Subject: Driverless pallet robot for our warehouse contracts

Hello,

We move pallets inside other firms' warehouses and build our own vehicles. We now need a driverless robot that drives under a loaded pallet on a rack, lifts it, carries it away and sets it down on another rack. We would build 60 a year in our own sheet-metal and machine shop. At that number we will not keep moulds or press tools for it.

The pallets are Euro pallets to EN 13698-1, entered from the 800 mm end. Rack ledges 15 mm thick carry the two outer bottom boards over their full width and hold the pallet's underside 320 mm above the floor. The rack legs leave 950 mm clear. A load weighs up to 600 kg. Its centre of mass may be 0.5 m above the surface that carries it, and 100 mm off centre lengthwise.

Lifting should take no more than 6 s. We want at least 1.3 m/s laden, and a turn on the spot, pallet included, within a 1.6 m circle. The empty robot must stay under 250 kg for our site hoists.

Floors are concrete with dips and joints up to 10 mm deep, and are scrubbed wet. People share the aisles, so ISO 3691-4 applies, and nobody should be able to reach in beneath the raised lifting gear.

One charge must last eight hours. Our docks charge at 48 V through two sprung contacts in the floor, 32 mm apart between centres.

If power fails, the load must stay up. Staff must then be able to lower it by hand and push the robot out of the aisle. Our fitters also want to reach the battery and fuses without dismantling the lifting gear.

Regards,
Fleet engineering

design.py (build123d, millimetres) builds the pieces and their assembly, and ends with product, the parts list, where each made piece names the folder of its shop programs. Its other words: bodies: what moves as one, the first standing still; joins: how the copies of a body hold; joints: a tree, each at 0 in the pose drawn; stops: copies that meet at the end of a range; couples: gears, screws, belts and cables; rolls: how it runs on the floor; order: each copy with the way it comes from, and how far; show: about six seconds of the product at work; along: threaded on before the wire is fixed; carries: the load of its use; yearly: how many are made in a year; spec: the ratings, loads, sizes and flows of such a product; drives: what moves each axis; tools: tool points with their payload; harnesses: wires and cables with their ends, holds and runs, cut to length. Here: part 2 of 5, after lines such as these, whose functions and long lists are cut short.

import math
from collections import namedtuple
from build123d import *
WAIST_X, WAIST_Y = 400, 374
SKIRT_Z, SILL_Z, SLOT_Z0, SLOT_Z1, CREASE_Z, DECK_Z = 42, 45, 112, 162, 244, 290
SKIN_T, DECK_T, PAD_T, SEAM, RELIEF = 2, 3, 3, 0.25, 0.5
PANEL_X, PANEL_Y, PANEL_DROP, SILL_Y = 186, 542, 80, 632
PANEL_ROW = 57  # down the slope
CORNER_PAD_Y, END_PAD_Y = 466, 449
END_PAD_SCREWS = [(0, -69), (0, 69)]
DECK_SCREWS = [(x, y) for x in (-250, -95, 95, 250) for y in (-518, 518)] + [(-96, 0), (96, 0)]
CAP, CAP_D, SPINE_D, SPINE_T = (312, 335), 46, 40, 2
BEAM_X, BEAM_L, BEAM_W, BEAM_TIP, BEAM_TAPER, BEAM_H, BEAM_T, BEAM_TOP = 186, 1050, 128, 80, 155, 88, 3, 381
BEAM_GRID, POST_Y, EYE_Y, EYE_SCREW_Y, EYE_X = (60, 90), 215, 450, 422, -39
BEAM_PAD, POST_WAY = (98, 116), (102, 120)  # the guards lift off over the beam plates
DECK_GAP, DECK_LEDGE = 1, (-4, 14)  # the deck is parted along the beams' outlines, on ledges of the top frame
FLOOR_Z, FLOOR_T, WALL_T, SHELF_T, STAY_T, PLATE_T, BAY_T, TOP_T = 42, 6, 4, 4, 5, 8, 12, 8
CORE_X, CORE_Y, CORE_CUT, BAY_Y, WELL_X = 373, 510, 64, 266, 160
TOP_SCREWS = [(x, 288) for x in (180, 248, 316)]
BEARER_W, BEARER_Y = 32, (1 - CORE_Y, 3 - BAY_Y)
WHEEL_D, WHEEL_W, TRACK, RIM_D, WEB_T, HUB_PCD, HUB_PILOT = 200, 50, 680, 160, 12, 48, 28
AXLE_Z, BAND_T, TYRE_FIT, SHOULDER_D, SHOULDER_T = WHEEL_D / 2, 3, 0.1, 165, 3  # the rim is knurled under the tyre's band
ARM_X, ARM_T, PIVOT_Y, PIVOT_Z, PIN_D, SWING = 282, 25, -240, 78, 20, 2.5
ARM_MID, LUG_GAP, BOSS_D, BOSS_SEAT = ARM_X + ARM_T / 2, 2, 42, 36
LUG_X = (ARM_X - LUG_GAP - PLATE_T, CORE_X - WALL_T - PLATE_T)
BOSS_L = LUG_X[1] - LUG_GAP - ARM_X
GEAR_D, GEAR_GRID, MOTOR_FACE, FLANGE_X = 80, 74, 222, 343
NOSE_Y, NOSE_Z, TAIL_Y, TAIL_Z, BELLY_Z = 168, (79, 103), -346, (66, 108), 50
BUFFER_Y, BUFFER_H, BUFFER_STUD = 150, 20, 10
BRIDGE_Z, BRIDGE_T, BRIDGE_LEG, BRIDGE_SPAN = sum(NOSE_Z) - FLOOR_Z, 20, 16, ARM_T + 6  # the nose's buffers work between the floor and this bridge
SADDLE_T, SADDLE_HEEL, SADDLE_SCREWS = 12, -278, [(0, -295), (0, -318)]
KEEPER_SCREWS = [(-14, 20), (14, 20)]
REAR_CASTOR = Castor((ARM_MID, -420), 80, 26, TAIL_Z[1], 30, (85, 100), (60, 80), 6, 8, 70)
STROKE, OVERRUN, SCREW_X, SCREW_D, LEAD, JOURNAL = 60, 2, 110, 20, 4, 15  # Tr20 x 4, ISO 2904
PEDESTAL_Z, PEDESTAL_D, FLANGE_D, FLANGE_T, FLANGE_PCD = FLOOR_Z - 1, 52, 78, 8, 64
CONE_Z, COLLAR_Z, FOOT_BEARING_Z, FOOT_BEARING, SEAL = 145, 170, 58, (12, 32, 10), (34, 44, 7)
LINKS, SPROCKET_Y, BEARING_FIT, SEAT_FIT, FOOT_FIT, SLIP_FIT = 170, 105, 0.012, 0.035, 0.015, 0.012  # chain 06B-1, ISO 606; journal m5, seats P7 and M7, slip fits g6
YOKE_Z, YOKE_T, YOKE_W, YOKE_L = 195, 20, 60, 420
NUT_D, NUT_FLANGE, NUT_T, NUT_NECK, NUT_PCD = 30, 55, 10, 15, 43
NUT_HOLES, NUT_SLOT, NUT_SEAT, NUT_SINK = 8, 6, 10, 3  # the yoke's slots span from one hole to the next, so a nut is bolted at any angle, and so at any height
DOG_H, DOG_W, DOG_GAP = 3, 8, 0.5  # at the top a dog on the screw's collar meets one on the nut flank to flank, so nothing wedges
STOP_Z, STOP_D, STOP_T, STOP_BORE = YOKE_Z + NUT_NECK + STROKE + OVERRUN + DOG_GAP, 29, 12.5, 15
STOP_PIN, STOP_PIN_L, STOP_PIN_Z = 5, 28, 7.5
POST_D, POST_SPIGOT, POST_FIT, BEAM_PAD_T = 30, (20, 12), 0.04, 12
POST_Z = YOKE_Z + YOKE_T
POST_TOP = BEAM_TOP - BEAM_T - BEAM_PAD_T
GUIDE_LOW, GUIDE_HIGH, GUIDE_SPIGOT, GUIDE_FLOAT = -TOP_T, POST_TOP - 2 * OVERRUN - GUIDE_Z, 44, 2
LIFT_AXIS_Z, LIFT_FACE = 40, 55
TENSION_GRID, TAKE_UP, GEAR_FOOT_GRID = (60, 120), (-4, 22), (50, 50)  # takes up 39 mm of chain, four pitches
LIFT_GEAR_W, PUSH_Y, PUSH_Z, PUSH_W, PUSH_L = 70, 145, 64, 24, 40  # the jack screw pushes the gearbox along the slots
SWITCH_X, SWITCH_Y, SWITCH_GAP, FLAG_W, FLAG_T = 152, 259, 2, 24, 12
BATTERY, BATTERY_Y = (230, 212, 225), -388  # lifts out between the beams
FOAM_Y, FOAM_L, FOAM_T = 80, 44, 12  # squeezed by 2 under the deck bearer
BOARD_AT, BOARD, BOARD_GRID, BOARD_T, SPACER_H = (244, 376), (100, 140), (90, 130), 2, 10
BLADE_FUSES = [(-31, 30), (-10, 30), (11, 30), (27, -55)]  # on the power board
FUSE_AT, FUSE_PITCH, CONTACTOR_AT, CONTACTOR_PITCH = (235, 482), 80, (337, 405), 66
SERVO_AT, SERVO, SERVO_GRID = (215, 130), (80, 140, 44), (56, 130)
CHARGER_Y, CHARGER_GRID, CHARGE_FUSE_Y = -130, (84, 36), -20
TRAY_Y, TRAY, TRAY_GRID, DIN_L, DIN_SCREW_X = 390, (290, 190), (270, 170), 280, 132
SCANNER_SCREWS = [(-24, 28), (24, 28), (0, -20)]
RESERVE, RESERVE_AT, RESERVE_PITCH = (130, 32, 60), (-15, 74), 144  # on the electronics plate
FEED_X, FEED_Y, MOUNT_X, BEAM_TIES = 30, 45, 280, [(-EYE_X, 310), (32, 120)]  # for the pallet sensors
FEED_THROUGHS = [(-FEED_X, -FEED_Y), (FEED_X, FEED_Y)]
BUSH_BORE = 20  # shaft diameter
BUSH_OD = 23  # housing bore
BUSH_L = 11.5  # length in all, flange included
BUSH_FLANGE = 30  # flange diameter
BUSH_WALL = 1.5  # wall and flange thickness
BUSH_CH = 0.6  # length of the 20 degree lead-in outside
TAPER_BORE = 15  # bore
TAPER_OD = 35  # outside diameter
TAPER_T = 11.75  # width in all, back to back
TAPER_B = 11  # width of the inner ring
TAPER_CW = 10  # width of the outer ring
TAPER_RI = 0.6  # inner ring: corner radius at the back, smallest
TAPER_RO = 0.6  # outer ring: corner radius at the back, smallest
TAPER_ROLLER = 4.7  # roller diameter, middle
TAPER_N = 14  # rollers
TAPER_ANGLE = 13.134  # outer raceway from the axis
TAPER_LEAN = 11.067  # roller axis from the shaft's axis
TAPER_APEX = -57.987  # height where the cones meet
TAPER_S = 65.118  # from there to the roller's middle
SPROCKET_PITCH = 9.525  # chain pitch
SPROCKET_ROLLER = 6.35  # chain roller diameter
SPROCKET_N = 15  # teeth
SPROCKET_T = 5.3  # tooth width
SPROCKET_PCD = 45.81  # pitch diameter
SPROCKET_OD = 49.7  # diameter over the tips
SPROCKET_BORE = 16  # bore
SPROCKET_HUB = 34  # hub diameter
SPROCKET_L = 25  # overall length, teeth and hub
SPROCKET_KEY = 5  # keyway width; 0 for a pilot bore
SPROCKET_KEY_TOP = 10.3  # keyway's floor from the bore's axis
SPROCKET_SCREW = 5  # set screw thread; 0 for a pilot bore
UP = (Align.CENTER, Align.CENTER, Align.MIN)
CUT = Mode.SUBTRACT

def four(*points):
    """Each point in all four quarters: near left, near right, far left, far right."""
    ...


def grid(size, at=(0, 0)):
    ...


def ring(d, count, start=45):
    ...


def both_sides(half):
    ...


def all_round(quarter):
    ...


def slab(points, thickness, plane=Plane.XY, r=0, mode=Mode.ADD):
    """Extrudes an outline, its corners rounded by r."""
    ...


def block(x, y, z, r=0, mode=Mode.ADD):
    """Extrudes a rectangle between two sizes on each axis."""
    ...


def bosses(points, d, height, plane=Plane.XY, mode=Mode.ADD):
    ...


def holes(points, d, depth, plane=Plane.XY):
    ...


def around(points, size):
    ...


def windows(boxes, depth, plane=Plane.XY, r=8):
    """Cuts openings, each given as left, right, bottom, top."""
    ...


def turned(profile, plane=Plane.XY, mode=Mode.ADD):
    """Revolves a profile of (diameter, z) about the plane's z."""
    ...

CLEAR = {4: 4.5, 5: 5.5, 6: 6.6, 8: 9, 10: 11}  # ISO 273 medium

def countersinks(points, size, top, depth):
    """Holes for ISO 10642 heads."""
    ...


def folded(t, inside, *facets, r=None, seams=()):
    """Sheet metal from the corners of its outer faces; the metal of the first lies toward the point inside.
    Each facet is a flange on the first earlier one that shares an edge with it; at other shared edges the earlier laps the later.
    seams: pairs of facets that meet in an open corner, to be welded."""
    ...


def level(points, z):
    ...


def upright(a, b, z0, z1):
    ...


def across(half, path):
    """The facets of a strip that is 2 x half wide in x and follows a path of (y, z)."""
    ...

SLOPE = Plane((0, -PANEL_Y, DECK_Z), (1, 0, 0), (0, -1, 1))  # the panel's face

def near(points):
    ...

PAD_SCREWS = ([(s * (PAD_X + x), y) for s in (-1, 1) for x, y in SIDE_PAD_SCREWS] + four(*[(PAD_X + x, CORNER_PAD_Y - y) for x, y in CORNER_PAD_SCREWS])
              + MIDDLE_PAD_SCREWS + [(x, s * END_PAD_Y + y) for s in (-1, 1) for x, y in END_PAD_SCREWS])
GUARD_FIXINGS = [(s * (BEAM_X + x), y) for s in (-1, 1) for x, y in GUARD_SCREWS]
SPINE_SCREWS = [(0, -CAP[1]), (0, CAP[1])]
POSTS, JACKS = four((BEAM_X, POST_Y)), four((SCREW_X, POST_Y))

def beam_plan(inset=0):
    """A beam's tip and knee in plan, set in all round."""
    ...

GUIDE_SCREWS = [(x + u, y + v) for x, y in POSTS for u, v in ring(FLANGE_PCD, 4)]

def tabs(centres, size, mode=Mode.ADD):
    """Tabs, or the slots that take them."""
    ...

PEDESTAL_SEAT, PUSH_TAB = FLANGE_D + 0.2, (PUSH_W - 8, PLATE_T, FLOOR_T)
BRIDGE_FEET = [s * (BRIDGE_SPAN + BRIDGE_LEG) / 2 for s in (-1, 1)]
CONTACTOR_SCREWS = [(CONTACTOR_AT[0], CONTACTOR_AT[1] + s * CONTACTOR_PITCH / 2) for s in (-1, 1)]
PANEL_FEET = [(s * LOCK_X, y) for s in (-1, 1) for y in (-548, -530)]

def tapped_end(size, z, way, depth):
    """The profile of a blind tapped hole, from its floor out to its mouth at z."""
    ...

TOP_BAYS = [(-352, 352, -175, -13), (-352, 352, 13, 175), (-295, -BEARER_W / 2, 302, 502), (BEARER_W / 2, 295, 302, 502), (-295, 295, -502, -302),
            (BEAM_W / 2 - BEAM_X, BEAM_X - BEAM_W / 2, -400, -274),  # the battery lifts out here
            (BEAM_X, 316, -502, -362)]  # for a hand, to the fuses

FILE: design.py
def make_top_frame():
    with BuildSketch() as ledge:  # under a guard's wall and the deck's edges
        Polygon(*all_round(beam_plan(DECK_LEDGE[0])), align=None)
        Polygon(*all_round(beam_plan(DECK_LEDGE[1])), align=None, mode=CUT)
        Rectangle(BEAM_W, 2 * FEED_Y + 30)
    with BuildPart() as frame:
        block((17 - WAIST_X, WAIST_X - 17), (2 - PANEL_Y, PANEL_Y - 2), (0, TOP_T), 10)
        with BuildSketch() as bays:
            for x0, x1, y0, y1 in TOP_BAYS:
                with Locations((x0, y0)):
                    Rectangle(x1 - x0, y1 - y0, align=Align.MIN)
            with Locations((-BEAM_X, 0), (BEAM_X, 0)):
                add(ledge.sketch, mode=CUT)
            fillet(bays.vertices(), 8)
        extrude(amount=TOP_T, mode=CUT)
        windows([(-BEARER_W / 2 - 0.5, BEARER_W / 2 + 0.5, BEARER_Y[0] - 0.5, BEARER_Y[1] + 0.5)], TOP_T, r=2)
        holes(near(CONTACTOR_SCREWS), 12, TOP_T)  # for the driver
        holes(POSTS, GUIDE_SPIGOT + GUIDE_FLOAT, TOP_T)
        holes(JACKS, STOP_D + 4, TOP_T)
        holes(four(CAP), 21, TOP_T)
        holes([(BEAM_X + x, y) for x, y in FEED_THROUGHS], 12.5, TOP_T)
        holes(DECK_SCREWS + PAD_SCREWS + GUARD_FIXINGS + GUIDE_SCREWS, 5, TOP_T)
        holes(SPINE_SCREWS, 8, TOP_T)
        countersinks(four(*TOP_SCREWS), 4, TOP_T, TOP_T)
    return frame.part


def make_deck_bearer():
    """Lies in the top frame's notches on the end wall and the bulkhead, and comes out before the battery."""
    with BuildPart() as bearer:
        block((-BEARER_W / 2, BEARER_W / 2), BEARER_Y, (0, TOP_T), 2)
        holes(SPINE_SCREWS[:1], 8, TOP_T)
        holes([(0, END_PAD_SCREWS[1][1] - END_PAD_Y)], 5, TOP_T)
    return bearer.part


def make_panel_bracket():
    seat = SLOPE.offset(-SKIN_T)
    top, knee = [tuple(seat.from_local_coords((0, -v)))[1:] for v in (PANEL_ROW - 15, PANEL_ROW + 24)]
    with BuildPart() as bracket:
        folded(STAY_T, (0, 0, DECK_Z), *across(11, [(-CORE_Y - 10, SLOT_Z1), (knee[0], SLOT_Z1), knee, top]))
        holes([(0, -PANEL_ROW)], 10.5, -STAY_T, seat)  # DIN 929 M8
        holes([(0, y) for x, y in PANEL_FEET[:2]], CLEAR[4], STAY_T, Plane.XY.offset(SLOT_Z1))
    return bracket.part


# ---------------------------------------------------------------- Running gear
ARM_PIVOT = (PIVOT_Y, PIVOT_Z - AXLE_Z)
ARM_BOLTS = grid((GEAR_GRID, GEAR_GRID))


def make_swing_arm():
    back = 2 * AXLE_Z - BELLY_Z
    outline = [(TAIL_Y, TAIL_Z[1]), (TAIL_Y, TAIL_Z[0] + 14), (TAIL_Y + 14, TAIL_Z[0]), (PIVOT_Y - 42, TAIL_Z[0]), (PIVOT_Y - 18, BELLY_Z), (PIVOT_Y + 18, BELLY_Z), (PIVOT_Y + 42, TAIL_Z[0]),
               (-74, TAIL_Z[0]), (-50, BELLY_Z), (50, BELLY_Z), (102, NOSE_Z[0]), (NOSE_Y, NOSE_Z[0]), (NOSE_Y, NOSE_Z[1]), (102, NOSE_Z[1]), (50, back), (-50, back), (-90, TAIL_Z[1])]
    with BuildPart() as arm:
        slab([(y, z - AXLE_Z) for y, z in outline], ARM_T, r=5)
        for (x, y), d in (((0, 0), GEAR_D), (ARM_PIVOT, BOSS_SEAT)):
            turned([(0, 0), (d + 1, 0), (d, 0.5), (d, ARM_T - 0.5), (d + 1, ARM_T), (0, ARM_T)], Plane((x, y, 0)), CUT)
        holes(ARM_BOLTS, CLEAR[8], ARM_T)
        holes([(y, ARM_T / 2) for x, y in SADDLE_SCREWS], CLEAR[10], TAIL_Z[1] - TAIL_Z[0], Plane.XZ.offset(AXLE_Z - TAIL_Z[1]))
        holes([(BUFFER_Y, ARM_T / 2)], 6, NOSE_Z[1] - NOSE_Z[0], Plane.XZ.offset(AXLE_Z - NOSE_Z[1]))
    return arm.part


BRIDGE_THREAD = 16


def make_rocker_stop():
    """Bridges the arm's nose, and ends the wheel's travel upward."""
    inner, outer, under = BRIDGE_SPAN / 2, BRIDGE_SPAN / 2 + BRIDGE_LEG, BRIDGE_Z - FLOOR_Z
    with BuildPart() as bridge:
        slab(both_sides([(inner, under), (inner, 0), (outer, 0), (outer, under + BRIDGE_LEG)]), BRIDGE_T, Plane.XZ.offset(-BRIDGE_T / 2))
        fillet(bridge.edges().filter_by(Axis.Y).filter_by_position(Axis.Z, under, under + BRIDGE_LEG), 3)
        for x in BRIDGE_FEET:
            turned([*tapped_end(8, 0, 1, BRIDGE_THREAD), (0, 0)], Plane((x, 0, 0)), CUT)
    return bridge.part


PIVOT_BOSS = [(BOSS_SEAT - 2, 0), (BOSS_SEAT - 0.05, 1), (BOSS_SEAT - 0.05, ARM_T), (BOSS_D, ARM_T), (BOSS_D, BOSS_L - 1), (BOSS_D - 2, BOSS_L)]


def make_pivot_boss():
    """Sets the bushes on both sides of the wheel's and the castor's common load."""
    with BuildPart() as boss:
        turned([*PIVOT_BOSS, (BUSH_OD + 1, BOSS_L), (BUSH_OD, BOSS_L - 0.5), (BUSH_OD, 0.5), (BUSH_OD + 1, 0)])
    return boss.part


def make_castor_saddle():
    (x, y), middle = [v / 2 for v in REAR_CASTOR.plate], REAR_CASTOR.at[1]
    with BuildPart() as saddle:
        slab(both_sides([(x, middle - y), (x, SADDLE_SCREWS[1][1]), (ARM_T / 2 + 4, SADDLE_HEEL)]), SADDLE_T, r=10)
        holes(grid(REAR_CASTOR.grid, (0, middle)), REAR_CASTOR.bolt, SADDLE_T)
        holes(SADDLE_SCREWS, 10, SADDLE_T)
    return saddle.part


PIN_L, PIN_FLAT = CORE_X - LUG_X[0] + 2, 7
PIVOT_PIN = [(PIN_D - 2, PIN_L), (PIN_D - 0.04, PIN_L - 1.5), (PIN_D - 0.04, -9), (PIN_D - 2, -10)]


def make_pivot_pin():
    with BuildPart() as pin:
        turned([(0, PIN_L), *PIVOT_PIN, (0, -10)])
        block((-PIN_D, PIN_D), (PIN_FLAT, PIN_D), (-WALL_T - 0.2, 0.2), mode=CUT)  # for the keeper, DIN 15058
    return pin.part


def make_keeper_plate():
    with BuildPart() as keeper:
        block((-23, 23), (PIN_FLAT + 0.1, 29), (0, WALL_T), 2)
        holes(KEEPER_SCREWS, CLEAR[5], WALL_T)
    return keeper.part


def make_pivot_bush():
    lead = BUSH_CH * math.tan(math.radians(20))
    with BuildPart() as bush:
        with Locations((0, 0, BUSH_WALL - BUSH_L)):
            Cylinder(BUSH_OD / 2, BUSH_L, align=(Align.CENTER, Align.CENTER, Align.MIN))
        chamfer(bush.edges().filter_by(GeomType.CIRCLE).sort_by(Axis.Z)[0], BUSH_CH, lead, reference=bush.faces().filter_by(GeomType.CYLINDER)[0])
        Cylinder(BUSH_FLANGE / 2, BUSH_WALL, align=(Align.CENTER, Align.CENTER, Align.MIN))
        Cylinder(BUSH_BORE / 2, 3 * BUSH_L, mode=Mode.SUBTRACT)
        fillet(bush.edges().filter_by(GeomType.CIRCLE).group_by(Axis.Z)[-1].sort_by(SortBy.RADIUS)[0], 0.9 * BUSH_WALL)  # the bend
        with Locations((0, -BUSH_FLANGE / 2, 0)):
            Box(0.1 + 0.008 * BUSH_OD, BUSH_FLANGE, 3 * BUSH_L, mode=Mode.SUBTRACT)  # the joint
    return bush.part


def make_rubber_buffer():
    with BuildPart() as buffer:
        turned([(0, -BUFFER_STUD), (6, -BUFFER_STUD), (6, 0), (25, 0), (25, BUFFER_H - 2), (21, BUFFER_H), (0, BUFFER_H)])
    return buffer.part


WEB_Z = FLANGE_X - TRACK / 2
HUB_BACK, HUB_FRONT = -WHEEL_W / 2, WHEEL_W / 2 + SHOULDER_T
HUB_INSIDE = [(RIM_D - 14, HUB_BACK), (RIM_D - 16, HUB_BACK + 1), (RIM_D - 16, WEB_Z - 3), (RIM_D - 22, WEB_Z), (HUB_PILOT + 2, WEB_Z), (HUB_PILOT, WEB_Z + 1), (HUB_PILOT, WEB_Z + WEB_T)]
HUB_OUTSIDE = [(RIM_D - 14, HUB_FRONT), (RIM_D - 16, HUB_FRONT - 1), (RIM_D - 16, WEB_Z + WEB_T + 3), (RIM_D - 22, WEB_Z + WEB_T)]
RIM = [(RIM_D - 1.5, HUB_BACK), (RIM_D + TYRE_FIT, HUB_BACK + 3), (RIM_D + TYRE_FIT, WHEEL_W / 2), (SHOULDER_D, WHEEL_W / 2), (SHOULDER_D, HUB_FRONT)]
HUB_BOLTS = ring(HUB_PCD, 6, 0)


def make_wheel_hub():
    with BuildPart() as hub:
        turned([*RIM, *HUB_OUTSIDE, *HUB_INSIDE[::-1]])
        holes(HUB_BOLTS, CLEAR[8], WHEEL_W)
    return hub.part


def make_wheel_tyre():
    with BuildPart() as tyre:
        Cylinder(WHEEL_D / 2, WHEEL_W)
        fillet(tyre.edges().filter_by(GeomType.CIRCLE), 4)
        Cylinder(RIM_D / 2 + BAND_T, WHEEL_W, mode=CUT)
    return tyre.part


def square(size, z0, z1, r=4):
    block((-size / 2, size / 2), (-size / 2, size / 2), (z0, z1), r)


def make_wheel_gearbox_housing():
    """z runs outward from the robot's middle."""
    with BuildPart() as housing:
        square(80, MOTOR_FACE, MOTOR_FACE + 16)
        square(92, ARM_X - 14, ARM_X, 8)
        turned([(0, MOTOR_FACE), (78, MOTOR_FACE), (78, ARM_X), (GEAR_D - 0.04, ARM_X), (GEAR_D - 0.04, ARM_X + ARM_T), (77, ARM_X + ARM_T + 3), (77, FLANGE_X - 9), (0, FLANGE_X - 9)])
        holes([(0, 0)], 70, 4, Plane.XY.offset(MOTOR_FACE))
        turned([(0, 0), (28, 0), (28, 5.9), (34.1, 5.9), (34.1, 60), (0, 60)], Plane.XY.offset(MOTOR_FACE), CUT)
        holes([(0, 0)], 62.1, FLANGE_X, Plane.XY.offset(MOTOR_FACE + 60))
        holes(ARM_BOLTS, 8, -14, Plane.XY.offset(ARM_X))
        holes(ring(90, 4), 5, 16, Plane.XY.offset(MOTOR_FACE))
    return housing.part


def make_wheel_gearbox_output():
    with BuildPart() as output:
        turned([(0, MOTOR_FACE + 60.1), (62, MOTOR_FACE + 60.1), (62, FLANGE_X - 8.5), (68, FLANGE_X - 8.5), (68, FLANGE_X), (HUB_PILOT - 0.04, FLANGE_X), (HUB_PILOT - 0.04, FLANGE_X + 6), (HUB_PILOT - 2, FLANGE_X + 7), (0, FLANGE_X + 7)])
        holes(HUB_BOLTS, 8, -17, Plane.XY.offset(FLANGE_X))
    return output.part


def gearbox_input(shaft, key, d, length):
    with BuildPart() as sleeve:
        turned([(shaft, 6), (d, 6), (d, length), (0, length), (0, 37), (shaft, 37)])
        block((0, shaft / 2 + 2.5), (-key / 2, key / 2), (6, 37), mode=CUT)
    return sleeve.part


def make_wheel_gearbox_input():
    return gearbox_input(19, 6, 34, 60)


def servo_motor(size, pilot, pcd, shaft, length):
    """Flange on z = 0; stator, brake and encoder cap behind it."""
    square(size, -10, 0)
    half, notch = size / 2, pcd / math.sqrt(8) - 6
    slab(all_round([(notch, half), (notch, notch), (half, notch)]), 72 - length, Plane.XY.offset(-10), 2)
    turned([(0, 3), (pilot - 0.04, 3), (pilot - 0.04, 0), (size - 12, 0), (size - 12, 62 - length), (size - 4, 62 - length), (size - 4, 28 - length), (size - 10, 28 - length), (size - 10, 3 - length), (size - 16, -length), (0, -length)])
    holes([(0, 0)], shaft + 0.1, 7 - length, Plane.XY.offset(3))
    holes([(0, 0)], 0.55 * size + 1, 79 - length, Plane.XY.offset(-14.5))
    holes(ring(pcd, 4), CLEAR[5], -10)


def servo_rotor(size, shaft, key, length):
    with BuildPart() as rotor:
        turned([(0, 32), (shaft, 32), (shaft, -15), (0.55 * size, -15), (0.55 * size, 65 - length), (shaft, 65 - length), (shaft, 10.1 - length), (0, 10.1 - length)])
        block((0, shaft / 2 + 2.3), (-key / 2, key / 2), (8, 30))
    return rotor.part


WHEEL_MOTOR_L, LIFT_MOTOR_L, MOTOR_LEADS = 165, 140, (45, 15)  # the power and encoder leads, from the tail


def make_wheel_motor():
    with BuildPart() as motor:
        servo_motor(80, 70, 90, 19, WHEEL_MOTOR_L)
        bosses([(0, z - WHEEL_MOTOR_L) for z in MOTOR_LEADS], 16, -18, Plane.YZ.offset(-30))
    return motor.part


def make_wheel_motor_rotor():
    return servo_rotor(80, 19, 6, WHEEL_MOTOR_L)


def castor_top(castor):
    crown = castor.d + 2 - castor.height
    with BuildPart() as top:
        slab(all_round([(castor.plate[0] / 2, castor.plate[1] / 2)]), -castor.plate_t, r=10)
        turned([(0, 0), (castor.race - 4, 0), (castor.race - 4, -castor.plate_t - 3), (24, -castor.plate_t - 3), (24, crown + 4.9), (36, crown + 4.9), (36, crown + 2), (0, crown + 2)])
        holes(grid(castor.grid), CLEAR[castor.bolt], -castor.plate_t)
    return top.part


def castor_axle(castor):
    return -castor.trail, castor.d / 2 - castor.height


def castor_fork(castor):
    (y, z), crown, race = castor_axle(castor), castor.d + 2 - castor.height, -castor.plate_t - 3.1
    with BuildPart() as fork:
        turned([(0, race), (castor.race, race), (castor.race, crown + 5), (castor.race - 12, crown), (0, crown)])
        slab([(castor.race / 2 - 11, crown + 2), (castor.race / 2 - 11, crown - 10), (y + 14, z - 14), (y - 14, z - 14), (y - 14, z + 20), (7 - castor.race / 2, crown + 2)], 14, Plane.YZ.offset(-7))
        turned([(0, 0), (24.1, 0), (24.1, crown + 5), (38, crown + 5), (38, crown - 1), (0, crown - 1)], mode=CUT)
        half = [(0, castor.tread + 12), (24, castor.tread + 12), (24, castor.tread + 9.1), (15, castor.tread + 9.1)]
        turned(half + [(d, -x) for d, x in half[::-1]], Plane((0, y, z), (0, 1, 0), (1, 0, 0)))
    return fork.part


def castor_wheel(castor):
    side = castor.tread / 2
    half = [(15.1, side + 0.9), (34, side + 0.9), (38, side - 5), (castor.d - 26, side - 5), (castor.d - 22, side), (castor.d - 5, side), (castor.d, side - 3)]
    with BuildPart() as wheel:
        turned(half + [(d, -z) for d, z in half[::-1]])
    return wheel.part


# ---------------------------------------------------------------- Lift
CUP_SEAT, FOOT_SEAT, SEAL_SEAT = CONE_Z - TAPER_T - PEDESTAL_Z, FOOT_BEARING_Z + FOOT_BEARING[2] - PEDESTAL_Z, CONE_Z - PEDESTAL_Z
PEDESTAL_H = SEAL_SEAT + SEAL[2]
PEDESTAL = [(PEDESTAL_D - 2, PEDESTAL_H), (PEDESTAL_D, PEDESTAL_H - 1), (PEDESTAL_D, FLANGE_T + 1), (PEDESTAL_D + 2, FLANGE_T), (FLANGE_D - 1, FLANGE_T), (FLANGE_D, FLANGE_T - 0.5), (FLANGE_D, 0.3), (FLANGE_D - 0.6, 0)]
PEDESTAL_FOOT = [(FOOT_BEARING[1] + 1, 0), (FOOT_BEARING[1] + 1, FOOT_SEAT - 13), (FOOT_BEARING[1] - FOOT_FIT, FOOT_SEAT - 11), (FOOT_BEARING[1] - FOOT_FIT, FOOT_SEAT), (29, FOOT_SEAT)]
PEDESTAL_HEAD = [(SEAL[1] + 1, PEDESTAL_H), (SEAL[1], PEDESTAL_H - 1), (SEAL[1], SEAL_SEAT), (TAPER_OD + 1, SEAL_SEAT), (TAPER_OD - SEAT_FIT, SEAL_SEAT - 0.5), (TAPER_OD - SEAT_FIT, CUP_SEAT), (29, CUP_SEAT)]


def make_bearing_pedestal():
    with BuildPart() as pedestal:
        turned(PEDESTAL + PEDESTAL_FOOT + PEDESTAL_HEAD[::-1])
        holes(ring(FLANGE_PCD, 4), CLEAR[5], FLANGE_T)
    return pedestal.part


def make_shaft_seal():
    """Its lip runs on the sprocket's hub."""
    shaft, bore, width = SEAL
    return round_part([(bore - 3, 0), (bore - 1, 0), (bore, 1), (bore, width), (shaft + 1, width), (shaft + 1.5, 4), (shaft, 2.5), (shaft, 2.2), (shaft + 2, 1), (shaft + 4, 1), (shaft + 4, width - 1.5), (bore - 3, width - 1.5)])


# z = 0 is the underside of the collar
COLLAR_T, THREAD_Z, THREAD_END, SCREW_END = YOKE_Z - NUT_T - OVERRUN - COLLAR_Z, 22, STOP_Z + DOG_H - COLLAR_Z, STOP_Z + STOP_T + 0.5 - COLLAR_Z
CONE_TOP, LOCK_Z, SCREW_FOOT, LOCK_THREAD = CONE_Z - COLLAR_Z, FOOT_BEARING_Z - COLLAR_Z, PEDESTAL_Z + 3 - COLLAR_Z, 10
LOCK_RELIEF, SCREW_PIN_Z = (7.7, LOCK_Z, LOCK_Z + 2.5), STOP_Z + STOP_PIN_Z - COLLAR_Z  # the pin's hole is clocked to the thread
KEY_Z, KEY_L, KEY_W, KEY_FLOOR = -12.5, 18, 5, SPROCKET_BORE / 2 - 3  # DIN 6885 A
SCREW_HEAD = [(STOP_BORE - 1, SCREW_END), (STOP_BORE - 0.05, SCREW_END - 0.5), (STOP_BORE - 0.05, THREAD_END), (SCREW_D, THREAD_END - 2.5), (SCREW_D, COLLAR_T), (25, COLLAR_T), (25, 0)]
# Ground seats of the foot bearing, the taper bearing and the sprocket: each passes freely over those below it
SCREW_SEATS = [(FOOT_BEARING[0] - SLIP_FIT, LOCK_Z + 3, LOCK_Z + 12), (JOURNAL + BEARING_FIT, CONE_TOP - 12, CONE_TOP + 1), (SPROCKET_BORE - SLIP_FIT, CONE_TOP + 2, 0)]
SCREW_JOURNAL = [(LOCK_THREAD - 2, SCREW_FOOT), (LOCK_THREAD, SCREW_FOOT + 1), (LOCK_THREAD, LOCK_RELIEF[2]), (LOCK_THREAD + 1, LOCK_RELIEF[2]), *[(SCREW_SEATS[0][0], z) for z in SCREW_SEATS[0][1:]],
                 (JOURNAL - 0.5, LOCK_Z + 14), (JOURNAL - 0.5, CONE_TOP - 13), *[(d, z) for d, *ends in SCREW_SEATS[1:] for z in ends]]
GROOVE_TIP = 1.5


def thread_grooves(root, mouth, z0, z1):
    """The 30 degree groove of a trapezoidal thread, turn by turn; it passes +x at z0."""
    wide = GROOVE_TIP / 2 + abs(mouth - root) / 2 * math.tan(math.radians(15))
    with BuildPart(mode=Mode.PRIVATE) as turn:
        with BuildLine():
            Helix(LEAD, LEAD, SCREW_D / 2)
        with BuildSketch(Plane.XZ):
            Polygon((root / 2, -GROOVE_TIP / 2), (mouth / 2, -wide), (mouth / 2, wide), (root / 2, GROOVE_TIP / 2), align=None)
        sweep(is_frenet=True)
    return [Pos(0, 0, z0 + k * LEAD) * turn.part.solid() for k in range(math.ceil((z1 - z0) / LEAD))]


def make_lead_screw():
    grooves = thread_grooves(SCREW_D - LEAD - 0.5, SCREW_D + 0.6, THREAD_Z - 3, THREAD_END + 1)
    with BuildPart() as screw:
        turned([(0, SCREW_END - 3.5), (4, SCREW_END), *SCREW_HEAD, *SCREW_JOURNAL[::-1], (4, SCREW_FOOT), (0, SCREW_FOOT + 3.5)])
        for d, z0, z1 in ((15, COLLAR_T, THREAD_Z), LOCK_RELIEF):  # thread reliefs
            turned([(d, z0), (SCREW_D + 1, z0), (SCREW_D + 1, z1), (d, z1)], mode=CUT)
        holes([(0, SCREW_PIN_Z)], STOP_PIN, SCREW_D, Plane.YZ.offset(-SCREW_D / 2))
        with BuildSketch(Plane.YZ.offset(KEY_FLOOR)):
            with Locations((0, KEY_Z)):
                SlotOverall(KEY_L, KEY_W, rotation=90)
        extrude(amount=KEY_W, mode=CUT)
        add(grooves, mode=CUT)
    return screw.part


def make_key():
    with BuildPart() as key:
        with BuildSketch(Plane.YZ.offset(KEY_FLOOR)):
            with Locations((0, KEY_Z)):
                SlotOverall(KEY_L, KEY_W, rotation=90)
        extrude(amount=KEY_W)
    return key.part


STOP_COLLAR = [(STOP_D - 1, STOP_T), (STOP_D, STOP_T - 0.5), (STOP_D, 0)]
COLLAR_BORE = [(SCREW_D + 1, 0), (SCREW_D + 1, DOG_H), (STOP_BORE + 1, DOG_H), (STOP_BORE, DOG_H + 0.5), (STOP_BORE, STOP_T)]


def dog(z, side):
    """Cuts a rim away but for one tooth, whose working flank lies on +x."""
    with BuildSketch(Plane.XY.offset(z)) as rest:
        Circle(NUT_D / 2)
        with Locations((NUT_D / 2, side * DOG_W / 2)):
            Rectangle(NUT_D, DOG_W, mode=CUT)
    extrude(rest.sketch, amount=DOG_H, mode=CUT)


def make_stop_collar():
    with BuildPart() as collar:
        turned(STOP_COLLAR + COLLAR_BORE)
        dog(0, 1)
        holes([(0, STOP_PIN_Z)], STOP_PIN, STOP_D, Plane.YZ.offset(-STOP_D / 2))
    return collar.part


def make_spring_pin():
    bore, end = STOP_PIN - 2, STOP_PIN_L / 2
    with BuildPart() as pin:
        turned([(bore, -end), (STOP_PIN - 1, -end), (STOP_PIN, 1 - end), (STOP_PIN, end - 1), (STOP_PIN - 1, end), (bore, end)], Plane.YZ)
        Box(STOP_D, 0.7, STOP_PIN, align=UP, mode=CUT)
    return pin.part


NUT_TOP = NUT_NECK + DOG_H
LIFT_NUT = [(NUT_D - 1.2, NUT_TOP), (NUT_D - 0.6, NUT_TOP - 0.3), (NUT_D - 0.6, 0), (NUT_FLANGE, 0), (NUT_FLANGE, -NUT_T)]
NUT_BORE = [(SCREW_D + 1, -NUT_T), (SCREW_D - LEAD, 2.5 - NUT_T), (SCREW_D - LEAD, NUT_NECK - 2.5), (SCREW_D + 1, NUT_NECK), (SCREW_D + 1, NUT_TOP)]


def make_lead_nut():
    grooves = thread_grooves(SCREW_D + 0.5, SCREW_D - LEAD - 0.6, -NUT_T - 2, NUT_NECK + 1)
    with BuildPart() as nut:
        turned(LIFT_NUT + NUT_BORE)
        dog(NUT_NECK, -1)  # clocked to the thread
        add(grooves, mode=CUT)
        holes(ring(NUT_PCD, NUT_HOLES), 5, -NUT_T)
    return nut.part


def make_carriage_yoke():
    (d, depth), nuts = POST_SPIGOT, [(-SCREW_X, 0), (SCREW_X, 0)]
    with BuildLine() as arc:
        CenterArc((0, 0), NUT_PCD / 2, 45 - 180 / NUT_HOLES, 360 / NUT_HOLES)
    with BuildPart() as yoke:
        Box(YOKE_L, YOKE_W, YOKE_T, align=UP)
        holes(nuts, NUT_D, YOKE_T)
        for s in (-1, 1):  # the posts' sockets
            turned([(0, 0), (d + 1, 0), (d, -0.5), (d, -depth - 1), (CLEAR[10], -depth - 1), (CLEAR[10], -YOKE_T), (0, -YOKE_T)], Plane((s * BEAM_X, 0, YOKE_T)), CUT)
        for width, deep in ((NUT_SLOT, YOKE_T), (NUT_SEAT, NUT_SINK)):
            with BuildSketch(Plane.XY.offset(YOKE_T)):
                with Locations(*nuts):
                    with PolarLocations(0, 4):
                        SlotArc(arc.edge(), width)
            extrude(amount=-deep, mode=CUT)
    return yoke.part


def make_switch_flag():
    """Stands out from the front yoke, so that the end switches see it alone."""
    with BuildPart() as flag:
        block((-FLAG_W / 2, FLAG_W / 2), (POST_Y + 5, SWITCH_Y - SWITCH_GAP), (0, FLAG_T), 2)
    return flag.part


TUBE, TUBE_L = (30, YOKE_T, 2), 2 * POST_Y - YOKE_W


def make_carriage_tube():
    with BuildPart() as tube:
        with BuildSketch(Plane.XZ):
            RectangleRounded(TUBE[0], TUBE[1], 2 * TUBE[2])
            RectangleRounded(TUBE[0] - 2 * TUBE[2], TUBE[1] - 2 * TUBE[2], TUBE[2], mode=CUT)
        extrude(amount=TUBE_L / 2, both=True)
        holes([(0, 0)], 6, -TUBE[1])  # vent for welding
    return tube.part


POST_L = POST_TOP - POST_Z
LIFT_POST = [(POST_D - 2, POST_L), (POST_D - 0.06, POST_L - 3), (POST_D - 0.06, 0.5), (POST_D - 1, 0),
             (POST_SPIGOT[0] + POST_FIT, 0), (POST_SPIGOT[0] + POST_FIT, 1 - POST_SPIGOT[1]), (POST_SPIGOT[0] - 1, -POST_SPIGOT[1])]


def make_lift_post():
    with BuildPart() as post:
        turned(tapped_end(10, POST_L, -1, 20) + LIFT_POST + tapped_end(10, -POST_SPIGOT[1], 1, 20)[::-1])
    return post.part


GUIDE = [(46, GUIDE_HIGH), (48, GUIDE_HIGH - 1), (48, FLANGE_T + 1), (50, FLANGE_T), (FLANGE_D - 1, FLANGE_T), (FLANGE_D, FLANGE_T - 0.5), (FLANGE_D, 0), (GUIDE_SPIGOT, 0), (GUIDE_SPIGOT, GUIDE_LOW + 1), (GUIDE_SPIGOT - 2, GUIDE_LOW)]
GUIDE_BORE = [(41, GUIDE_HIGH), (40, GUIDE_HIGH - 0.5), (40, GUIDE_HIGH - 8), (35, GUIDE_HIGH - 8), (34, GUIDE_HIGH - 9), (34, GUIDE_LOW)]
GUIDE_HOLE = 5 + GUIDE_FLOAT  # the housing finds its place on the post before it is screwed down


def make_guide_housing():
    with BuildPart() as housing:
        turned(GUIDE + GUIDE_BORE[::-1])
        holes(ring(FLANGE_PCD, 4), GUIDE_HOLE, FLANGE_T)
    return housing.part


def make_beam_plate():
    with BuildPart() as plate:
        slab(all_round([(BEAM_PAD[0] / 2, BEAM_PAD[1] / 2)]), BEAM_PAD_T, r=10)
        holes(grid(BEAM_GRID), 4, BEAM_PAD_T)
        countersinks([(0, 0)], 10, BEAM_PAD_T, BEAM_PAD_T)
    return plate.part


def make_tension_plate():
    """Slides along its slots to take up the chain."""
    half, ends = TENSION_GRID[0] / 2 + 12, (-TENSION_GRID[1] / 2 - TAKE_UP[1] - 11, TENSION_GRID[1] / 2 - TAKE_UP[0] + 11)
    with BuildPart() as plate:
        block((-half, half), ends, (0, PLATE_T), 8)
        windows([(-PUSH_W / 2 - 1, PUSH_W / 2 + 1, ends[0] - 5, -LIFT_GEAR_W / 2)], PLATE_T, r=2)  # round the jack lug, which is welded from below
        with BuildSketch():
            with Locations(*grid(TENSION_GRID, (0, -sum(TAKE_UP) / 2))):
                SlotCenterToCenter(TAKE_UP[1] - TAKE_UP[0], 6, rotation=90)
        extrude(amount=PLATE_T, mode=CUT)
        countersinks(grid(GEAR_FOOT_GRID), 5, PLATE_T, PLATE_T)
    return plate.part


def make_jack_lug():
    with BuildPart() as lug:
        block((-PUSH_W / 2, PUSH_W / 2), (0, PLATE_T), (FLOOR_Z, PUSH_Z + PUSH_W / 2))
        fillet(lug.edges().filter_by(Axis.Y).group_by(Axis.Z)[-1], 6)
        tabs([(0, PLATE_T / 2, FLOOR_Z - FLOOR_T / 2)], PUSH_TAB)
        holes([(0, PUSH_Z)], 6, -PLATE_T, Plane.XZ)
    return lug.part


LIFT_INPUT = Plane((-LIFT_FACE, 0, LIFT_AXIS_Z), (0, -1, 0), (1, 0, 0))
LIFT_GEAR_Z = FLOOR_Z + PLATE_T
LIFT_SHAFT_L = COLLAR_Z + 1 - LIFT_GEAR_Z


def make_lift_gearbox_housing():
    with BuildPart() as housing:
        square(LIFT_GEAR_W, 0, 80, 6)
        bosses([(0, 0)], 56, 92)
        slab(all_round([(30, 30)]), 22, LIFT_INPUT, 4)
        holes([(0, 0)], 50, 4, LIFT_INPUT)
        turned([(0, 0), (22, 0), (22, 5.9), (26.1, 5.9), (26.1, 50), (0, 50)], LIFT_INPUT, CUT)
        holes(ring(70, 4), 5, 14, LIFT_INPUT)
        holes([(0, 0)], 20.1, 90, Plane.XY.offset(15))
        holes(grid(GEAR_FOOT_GRID), 5, 12)
    return housing.part


def make_lift_gearbox_output():
    shoulder, top = CONE_Z - LIFT_GEAR_Z, COLLAR_Z - LIFT_GEAR_Z
    with BuildPart() as shaft:
        turned([(0, 15.1), (20, 15.1), (20, shoulder), (SPROCKET_BORE, shoulder), (SPROCKET_BORE, top), (SPROCKET_BORE - 2, LIFT_SHAFT_L), (0, LIFT_SHAFT_L)])
        block((0, KEY_FLOOR + KEY_W), (-KEY_W / 2, KEY_W / 2), (shoulder + 3, top - 3))
        holes([(0, 0)], 6, -16, Plane.XY.offset(LIFT_SHAFT_L))  # DIN 332 centre thread: a spanner on its screw winds the lift down
    return shaft.part


def make_lift_gearbox_input():
    return gearbox_input(14, 5, 26, 44.5)


def make_lift_motor():
    with BuildPart() as motor:
        servo_motor(60, 50, 70, 14, LIFT_MOTOR_L)
        for z, y in zip(MOTOR_LEADS, (-9, 9)):  # angled outlets, toward the flange
            block((-54, -18), (y - 7, y + 7), (z - LIFT_MOTOR_L - 8, z - LIFT_MOTOR_L + 8), 3)
    return motor.part


def make_lift_motor_rotor():
    return servo_rotor(60, 14, 5, LIFT_MOTOR_L)


PITCH_R = SPROCKET_PITCH / 2 / math.sin(math.pi / SPROCKET_N)
SPROCKETS = [*JACKS, (0, SPROCKET_Y)]


def chain_pins():
    """The chain's pins: anticlockwise round the four screws, and the other way round the gearbox's sprocket."""
    wheels = [(Vector(SPROCKETS[k]), turn) for k, turn in ((0, 1), (1, 1), (3, 1), (4, -1), (2, 1))]
    runs = []
    for (a, p), (b, q) in zip(wheels, wheels[1:] + wheels[:1]):
        heading = math.atan2((b - a).Y, (b - a).X) + math.asin((p - q) * PITCH_R / (b - a).length)
        right = Vector(math.sin(heading), -math.cos(heading)) * PITCH_R
        runs.append((a + right * p, b + right * q, heading, b, q))
    wraps = [(run[4] * (after[2] - run[2])) % math.tau * SPROCKET_N / math.tau for run, after in zip(runs, runs[1:] + runs[:1])]
    spans = [(run[1] - run[0]).length / SPROCKET_PITCH for run in runs]
    slack = (LINKS - sum(wraps)) / sum(spans)
    pins, s = [], 0
    for (start, end, _, centre, turn), span, wrap in zip(runs, spans, wraps):
        span *= slack
        while s < span + wrap - 1e-6:
            pins.append(start + (end - start) * (s / span) if s < span else centre + (end - centre).rotate(Axis.Z, turn * (s - span) * 360 / SPROCKET_N))
            s += 1
        s -= span + wrap
    return pins


def sprocket_turn(centre):
    """The angle at which a sprocket's gaps meet the chain's rollers."""
    seated = min((pin - Vector(centre) for pin in chain_pins()), key=lambda arm: arm.length)
    return math.remainder(math.degrees(math.atan2(seated.Y, seated.X)), 360 / SPROCKET_N)


def chain_link(inside, plate, cross):
    """Two plates on two rollers or pins."""
    with BuildPart() as link:
        with BuildSketch(Plane.XY.offset(inside / 2), Plane.XY.offset(-inside / 2 - plate)):
            SlotCenterToCenter(SPROCKET_PITCH, 8.2)
        extrude(amount=plate)
        bosses([(-SPROCKET_PITCH / 2, 0), (SPROCKET_PITCH / 2, 0)], cross, inside, Plane.XY.offset(-inside / 2))
        if cross == SPROCKET_ROLLER:
            holes([(-SPROCKET_PITCH / 2, 0), (SPROCKET_PITCH / 2, 0)], 3.4, 12, Plane.XY.offset(-6))
    return link.part.solid()


def make_chain():
    pins, links = chain_pins(), (chain_link(5.72, 1.4, SPROCKET_ROLLER), chain_link(8.64, 1.05, 3.28))
    return Part([links[k % 2].moved(Location((a + b) / 2, math.degrees(math.atan2((b - a).Y, (b - a).X)))) for k, (a, b) in enumerate(zip(pins, pins[1:] + pins[:1]))])


def make_sprocket():
    seat, flank = 0.505 * SPROCKET_ROLLER, 0.12 * SPROCKET_ROLLER * (SPROCKET_N + 2)  # radii of a roller's seat and of the tooth's flank
    t = math.radians(70 - 45 / SPROCKET_N)  # half the angle that the seat spans
    side = 0.13 * SPROCKET_PITCH  # the teeth narrow to the tips by this on each face
    root = SPROCKET_OD / 2 - 0.5 * SPROCKET_PITCH
    p = SPROCKET_PCD / 2
    end = (p - seat * math.cos(t), seat * math.sin(t))  # where seat and flank meet
    mid, (fx, fy) = p - seat, (p - (seat + flank) * math.cos(t), (seat + flank) * math.sin(t))  # seat's floor; flank's centre
    far = math.hypot(fx, fy)
    r = min(SPROCKET_OD / 2 + 0.3, far + 0.98 * flank)
    turn = math.atan2(fy, fx) - math.acos((far ** 2 + r ** 2 - flank ** 2) / (2 * far * r))
    tip = (r * math.cos(turn), r * math.sin(turn))  # where the flank leaves the tips' circle
    a = (math.atan2(end[1] - fy, end[0] - fx) + math.atan2(tip[1] - fy, tip[0] - fx)) / 2
    on = (fx + flank * math.cos(a), fy + flank * math.sin(a))
    with BuildPart() as sprocket:
        with BuildSketch(Plane.XZ):
            with BuildLine():  # half the section
                Polyline((0, -SPROCKET_T / 2), (root, -SPROCKET_T / 2), (SPROCKET_OD / 2, side - SPROCKET_T / 2), (SPROCKET_OD / 2, SPROCKET_T / 2 - side), (root, SPROCKET_T / 2), (SPROCKET_HUB / 2, SPROCKET_T / 2), (SPROCKET_HUB / 2, SPROCKET_L - SPROCKET_T / 2 - 1), (SPROCKET_HUB / 2 - 0.6, SPROCKET_L - SPROCKET_T / 2), (0, SPROCKET_L - SPROCKET_T / 2), close=True)
            make_face()
        revolve(axis=Axis.Z)
        with BuildSketch(mode=Mode.PRIVATE) as gap:
            with BuildLine():  # between two teeth
                ThreePointArc(end, (mid, 0), (end[0], -end[1]))
                ThreePointArc((end[0], -end[1]), (on[0], -on[1]), (tip[0], -tip[1]))
                Polyline((tip[0], -tip[1]), (r + 1, -tip[1]), (r + 1, tip[1]), tip)
                ThreePointArc(tip, on, end)
            make_face()
        with BuildSketch(Plane.XY.offset(-SPROCKET_T / 2)):
            with PolarLocations(0, SPROCKET_N):
                add(gap.sketch)
        extrude(amount=SPROCKET_T, mode=Mode.SUBTRACT)
        Cylinder(SPROCKET_BORE / 2, 3 * SPROCKET_L, mode=Mode.SUBTRACT)
        if SPROCKET_KEY:
            with Locations((SPROCKET_KEY_TOP / 2, 0, 0)):
                Box(SPROCKET_KEY_TOP, SPROCKET_KEY, 3 * SPROCKET_L, mode=Mode.SUBTRACT)
            with Locations(Location((SPROCKET_HUB / 4, 0, SPROCKET_L / 2), (0, 90, 0)), Location((0, SPROCKET_HUB / 4, SPROCKET_L / 2), (90, 0, 0))):
                Cylinder(SPROCKET_SCREW / 2, SPROCKET_HUB / 2 + 1, mode=Mode.SUBTRACT)  # set screws, one on the key
    return sprocket.part


def round_part(profile):
    with BuildPart() as part:
        turned(profile)
    return part.part


def sleeve(bore, d, length):
    return round_part([(bore, 0), (d, 0), (d, length), (bore, length)])

def make_taper_cup():
    slope = math.tan(math.radians(TAPER_ANGLE))
    with BuildPart() as ring:
        Cylinder(TAPER_OD / 2, TAPER_CW, align=(Align.CENTER, Align.CENTER, Align.MIN))
        fillet(ring.edges().filter_by(GeomType.CIRCLE).sort_by(Axis.Z)[0], TAPER_RO)
        Cone(0.04 - TAPER_APEX * slope, 0.04 + (TAPER_CW - TAPER_APEX) * slope, TAPER_CW, align=(Align.CENTER, Align.CENTER, Align.MIN), mode=Mode.SUBTRACT)
    return ring.part


def make_taper_cone():
    half = math.radians(TAPER_ANGLE - TAPER_LEAN)  # the roller's own taper
    slope = math.tan(math.radians(TAPER_LEAN) - half)
    long = 0.68 * TAPER_B
    low, high = TAPER_T - 0.87 * TAPER_B, TAPER_T - 0.19 * TAPER_B  # the raceway lies between two ribs
    r_low, r_high = (low - TAPER_APEX) * slope + 0.05, (high - TAPER_APEX) * slope + 0.05
    cage = (TAPER_BORE + TAPER_OD) / 4 + 0.2 * TAPER_ROLLER
    flare = 0.41 * TAPER_B * math.tan(math.radians(TAPER_LEAN))
    with BuildPart() as ring:
        with Locations((0, 0, (low + high) / 2)):
            Cone(cage - flare, cage + flare, 0.82 * TAPER_B)
            Cone(cage - flare - 0.12 * TAPER_ROLLER, cage + flare - 0.12 * TAPER_ROLLER, 0.82 * TAPER_B, mode=Mode.SUBTRACT)
        with Locations(*[Rot(0, 0, 360 * k / TAPER_N) * Pos(0, 0, TAPER_APEX) * Rot(0, TAPER_LEAN, 0) * Pos(0, 0, TAPER_S) for k in range(TAPER_N)]):
            Cone((TAPER_S - long / 2) * math.tan(half), (TAPER_S + long / 2) * math.tan(half), long)
        with BuildSketch(Plane.XZ):
            Polygon((TAPER_BORE / 2, TAPER_T - TAPER_B), (r_low + 0.12 * TAPER_ROLLER, TAPER_T - TAPER_B), (r_low + 0.12 * TAPER_ROLLER, low), (r_low, low), (r_high, high),
                    (r_high + 0.35 * TAPER_ROLLER, high), (r_high + 0.35 * TAPER_ROLLER, TAPER_T), (TAPER_BORE / 2, TAPER_T), align=None)
        revolve(axis=Axis.Z)
        fillet(ring.edges().filter_by(GeomType.CIRCLE).group_by(Axis.Z)[-1].sort_by(SortBy.RADIUS)[0], TAPER_RI)
    return ring.part


def make_wiper():
    return round_part([(33, 0), (40, 0), (40, 5), (33, 5), (31, 7), (POST_D, 7), (POST_D, 6)])


# ---------------------------------------------------------------- Electrics
PORT_X, PORT_Y, PORT_Z, PORT_STEP, CHARGE_PORT_Z = 50, 78, 205, (50, 185), 66  # the load and data plugs lie in steps of the lid


def make_battery():
    x, y, z = BATTERY[0] / 2, BATTERY[1] / 2, BATTERY[2]
    with BuildPart() as battery:
        block((-x, x), (-y, y), (0, z), 6)
        for s in (-1, 1):
            block((s * (PORT_X - 4), s * x), (-s * y, -s * PORT_STEP[0]), (PORT_STEP[1], z), mode=CUT)
            windows([(s * 40, s * 105, -44, 44)], -30, Plane.XY.offset(z))  # sunk handles
            block((s * 67, s * 79), (-44, 44), (z - 8, z))
        block((PORT_X - 4, PORT_X), (-PORT_Y - 22, -PORT_Y + 22), (PORT_Z - 12, PORT_Z + 12))  # SB50 sockets: load and charge
        block((-22, 22), (y, y + 1), (CHARGE_PORT_Z - 12, CHARGE_PORT_Z + 12))
        bosses([(PORT_Y, PORT_Z)], 12, 4, Plane.YZ.offset(-PORT_X))
    return battery.part


def make_battery_tray():
    plan = all_round([(BATTERY[0] / 2 + 4.5, BATTERY[1] / 2 + 4.5)])
    with BuildPart() as tray:
        folded(SKIN_T, (0, 0, 1), level(plan, 0), *[upright(a, b, 0, 25) for a, b in zip(plan, plan[1:] + plan[:1])])
        windows([(-90, 90, -78, 78)], SKIN_T, r=20)
    return tray.part


def make_battery_pad():
    with BuildPart() as pad:
        block((-BEARER_W / 2, BEARER_W / 2), (-FOAM_L / 2, FOAM_L / 2), (0, FOAM_T), 3)
    return pad.part


def circuit_board(pegs=()):
    with BuildPart() as board:
        block((-BOARD[0] / 2, BOARD[0] / 2), (-BOARD[1] / 2, BOARD[1] / 2), (0, BOARD_T))
        holes(grid(BOARD_GRID), 4.5, BOARD_T)
        if pegs:
            holes(pegs, 2.4, BOARD_T)
    return board.part


def make_io_board():
    return circuit_board()


def make_power_board():
    return circuit_board(BLADE_FUSES)


def make_electronics_plate():
    with BuildPart() as plate:
        block((-TRAY[0] / 2, TRAY[0] / 2), (-TRAY[1] / 2, TRAY[1] / 2), (0, WALL_T), 6)
        holes(grid(TRAY_GRID), CLEAR[4], WALL_T)
        holes([(-DIN_SCREW_X, 0), (DIN_SCREW_X, 0)] + [(RESERVE_AT[0] + x, RESERVE_AT[1]) for x, y in RESERVE_SCREWS], 4, WALL_T)
    return plate.part


def make_din_rail():  # EN 60715, 35 x 7.5
    with BuildPart() as rail:
        slab(both_sides([(13.5, 0), (13.5, 6.5), (17.5, 6.5), (17.5, 7.5), (12.5, 7.5), (12.5, 1)]), DIN_L, Plane.YZ.offset(-DIN_L / 2))
        holes([(-DIN_SCREW_X, 0), (DIN_SCREW_X, 0)], 5.2, 1)
    return rail.part


def din_case(width, length, height):
    """A module's case with the spring foot that grips the rail."""
    block((-width / 2, width / 2), (-length / 2, length / 2), (3, height), 2)
    slab(both_sides([(16.5, 0), (16.5, 6.5), (17.5, 6.5), (17.5, 7.5)]), width, Plane.YZ.offset(-width / 2), mode=CUT)


def recesses(points, size, depth, plane):
    windows(around(points, size), -depth, plane, 0.5)


def sockets(points, size, depth, plane):
    """Each with its coding pin."""
    recesses(points, size, depth, plane)
    bosses(points, 2, 0.9 * depth, plane.offset(-depth))


SAFETY_X, ROUTER_X, CONVERTER_X, TERMINALS_X, CLAMPS_X, MODULE_H = -21, -100, 100, 57, (-126, 123), 100
SAFETY_PORTS = [(x, y) for x in (-44, -22, 0, 22, 44) for y in (-32, 0, 32)]
ROUTER_PORTS = [(8, y) for y in (-38, -18, 0, 18, 36)]
CONVERTER_PORTS, TERMINAL_PORTS, TERMINAL_H = [(0, -45), (0, 45)], [(x, y) for x in (-10, 10) for y in (-39, -13, 13, 39)], 60
ROUTER_AERIALS = [(-12, -36), (-12, 36)]
RESERVE_PORTS, RESERVE_SCREWS = [(x, 0) for x in (-48, -16, 16)], [(s * RESERVE_PITCH / 2, 0) for s in (-1, 1)]  # output, key switch, supply


def make_safety_controller():
    with BuildPart() as controller:
        din_case(112, 100, MODULE_H)
        sockets([port for k, port in enumerate(SAFETY_PORTS) if k not in (4, 6, 13)], (14, 25), 8, Plane.XY.offset(MODULE_H))
        sockets([SAFETY_PORTS[4], SAFETY_PORTS[13]], (14, 33), 8, Plane.XY.offset(MODULE_H))  # scanners
        sockets(SAFETY_PORTS[6:7], (16, 14), 13, Plane.XY.offset(MODULE_H))  # Ethernet
    return controller.part


def make_router():
    top = Plane.XY.offset(MODULE_H)
    with BuildPart() as router:
        din_case(46, 100, MODULE_H)
        sockets(ROUTER_PORTS, (16, 14), 13, top)
        bosses(ROUTER_AERIALS, 6.3, 5, top)
    return router.part


def make_converter():
    with BuildPart() as converter:
        din_case(40, 124, MODULE_H)
        sockets(CONVERTER_PORTS, (16, 16), 8, Plane.XY.offset(MODULE_H))
        recesses([(0, y) for y in range(-24, 25, 8)], (28, 3), 3, Plane.XY.offset(MODULE_H))  # vents
    return converter.part


def make_terminal_block():
    with BuildPart() as terminals:
        din_case(44, 108, TERMINAL_H)
        sockets(TERMINAL_PORTS, (16, 22), 8, Plane.XY.offset(TERMINAL_H))
    return terminals.part


def make_brake_supply():
    x, y, z = RESERVE[0] / 2, RESERVE[1] / 2, RESERVE[2]
    with BuildPart() as module:
        block((-x - 14, x + 14), (-y, y), (0, 3), 3)
        block((-x, x), (-y, y), (3, z), 2)
        sockets(RESERVE_PORTS, (12, 14), 8, Plane.XY.offset(z))
        holes(RESERVE_SCREWS, CLEAR[4], 3)
    return module.part


def make_end_clamp():
    with BuildPart() as clamp:
        din_case(6, 46, 35)
    return clamp.part


COMPUTER_H, COMPUTER_PORTS = 42, [(34, y) for y in (-44, -22, 0, 22, 44)]
SERVO_PORTS = [(20, y) for y in (-42, -14, 14, 42)] + [(0, -28), (0, 28), (0, 0)]  # supply, bus, bus, safe torque off, encoder out, brake release, end switches
MOTOR_PORT_Z, ENCODER_PORT_Z = 33, 14


def make_computer():
    top = Plane.XY.offset(COMPUTER_H)
    with BuildPart() as computer:
        block((-51, 51), (-71, 71), (0, 3), 4)
        block((-51, 51), (-58, 58), (3, COMPUTER_H), 4)
        recesses([(x, 0) for x in range(-44, 10, 7)], (3.5, 104), 8, top)  # fins
        sockets(COMPUTER_PORTS, (17, 14), 13, top)
        holes(grid(BOARD_GRID), CLEAR[4], 3)
    return computer.part


def make_servo_drive():
    x, y, z = SERVO[0] / 2, SERVO[1] / 2, SERVO[2]
    with BuildPart() as drive:
        block((-x, x), (-y, y), (0, 4), 3)
        block((-x, x), (11 - y, y - 11), (4, z), 2)
        sockets(SERVO_PORTS, (12, 20), 8, Plane.XY.offset(z))
        sockets([(0, MOTOR_PORT_Z)], (20, 14), -11, Plane.YZ.offset(-x))
        sockets([(0, ENCODER_PORT_Z)], (14, 8), -7, Plane.YZ.offset(-x))
        holes(grid(SERVO_GRID), CLEAR[4], 4)
    return drive.part


def make_fuse_holder():
    with BuildPart() as holder:
        block((-47, 47), (-12, 12), (0, 4), 4)
        block((-32, 32), (-12, 12), (4, 18), 2)
        block((-9, 9), (-7, 7), (18, 25), 1)
        bosses([(-21, 0), (21, 0)], 6, 30)
        holes([(-FUSE_PITCH / 2, 0), (FUSE_PITCH / 2, 0)], CLEAR[4], 4)
    return holder.part


def make_contactor():
    with BuildPart() as contactor:
        block((-10, 10), (-40, 40), (0, 4), 6)
        bosses([(0, 0)], 50, 52)
        bosses([(0, -14), (0, 14)], 6, 64)
        block((-20, 20), (-1, 1), (52, 64))
        holes([(0, -CONTACTOR_PITCH / 2), (0, CONTACTOR_PITCH / 2)], CLEAR[4], 4)
    return contactor.part


def make_charge_block():
    with BuildPart() as body:
        block((-50, 50), (-30, 30), (0, 8), 5)
        block((-33, 33), (-25, 25), (-14, 18), 4)
        holes([(-16, 0), (16, 0)], 6, 32, Plane.XY.offset(-14))
        holes(grid(CHARGER_GRID), CLEAR[5], 8)
    return body.part


def make_charge_contact():
    with BuildPart() as contact:
        slab(both_sides([(24, -14), (18, -19)]), 22, Plane.YZ.offset(-11))
        bosses([(0, 0)], 6, 44, Plane.XY.offset(-14))
    return contact.part


SCANNER_BODY, SCANNER_H = 41, 90


def make_scanner_body():  # hangs head down from its base at z = 0
    with BuildPart() as body:
        bosses([(0, 0)], 86, -SCANNER_BODY)
        block((-38, 38), (0, 54), (-SCANNER_BODY, 0), 5)
        bosses([(-10, -22), (10, -22)], 12, -4, Plane.XZ.offset(-54))
        holes(SCANNER_SCREWS, 5, -9)
    return body.part


def make_scanner_window():
    return round_part([(0, -SCANNER_BODY), (64, -SCANNER_BODY), (64, -48), (76, 9 - SCANNER_H), (78, 9 - SCANNER_H), (78, 2 - SCANNER_H), (74, -SCANNER_H), (0, -SCANNER_H)])
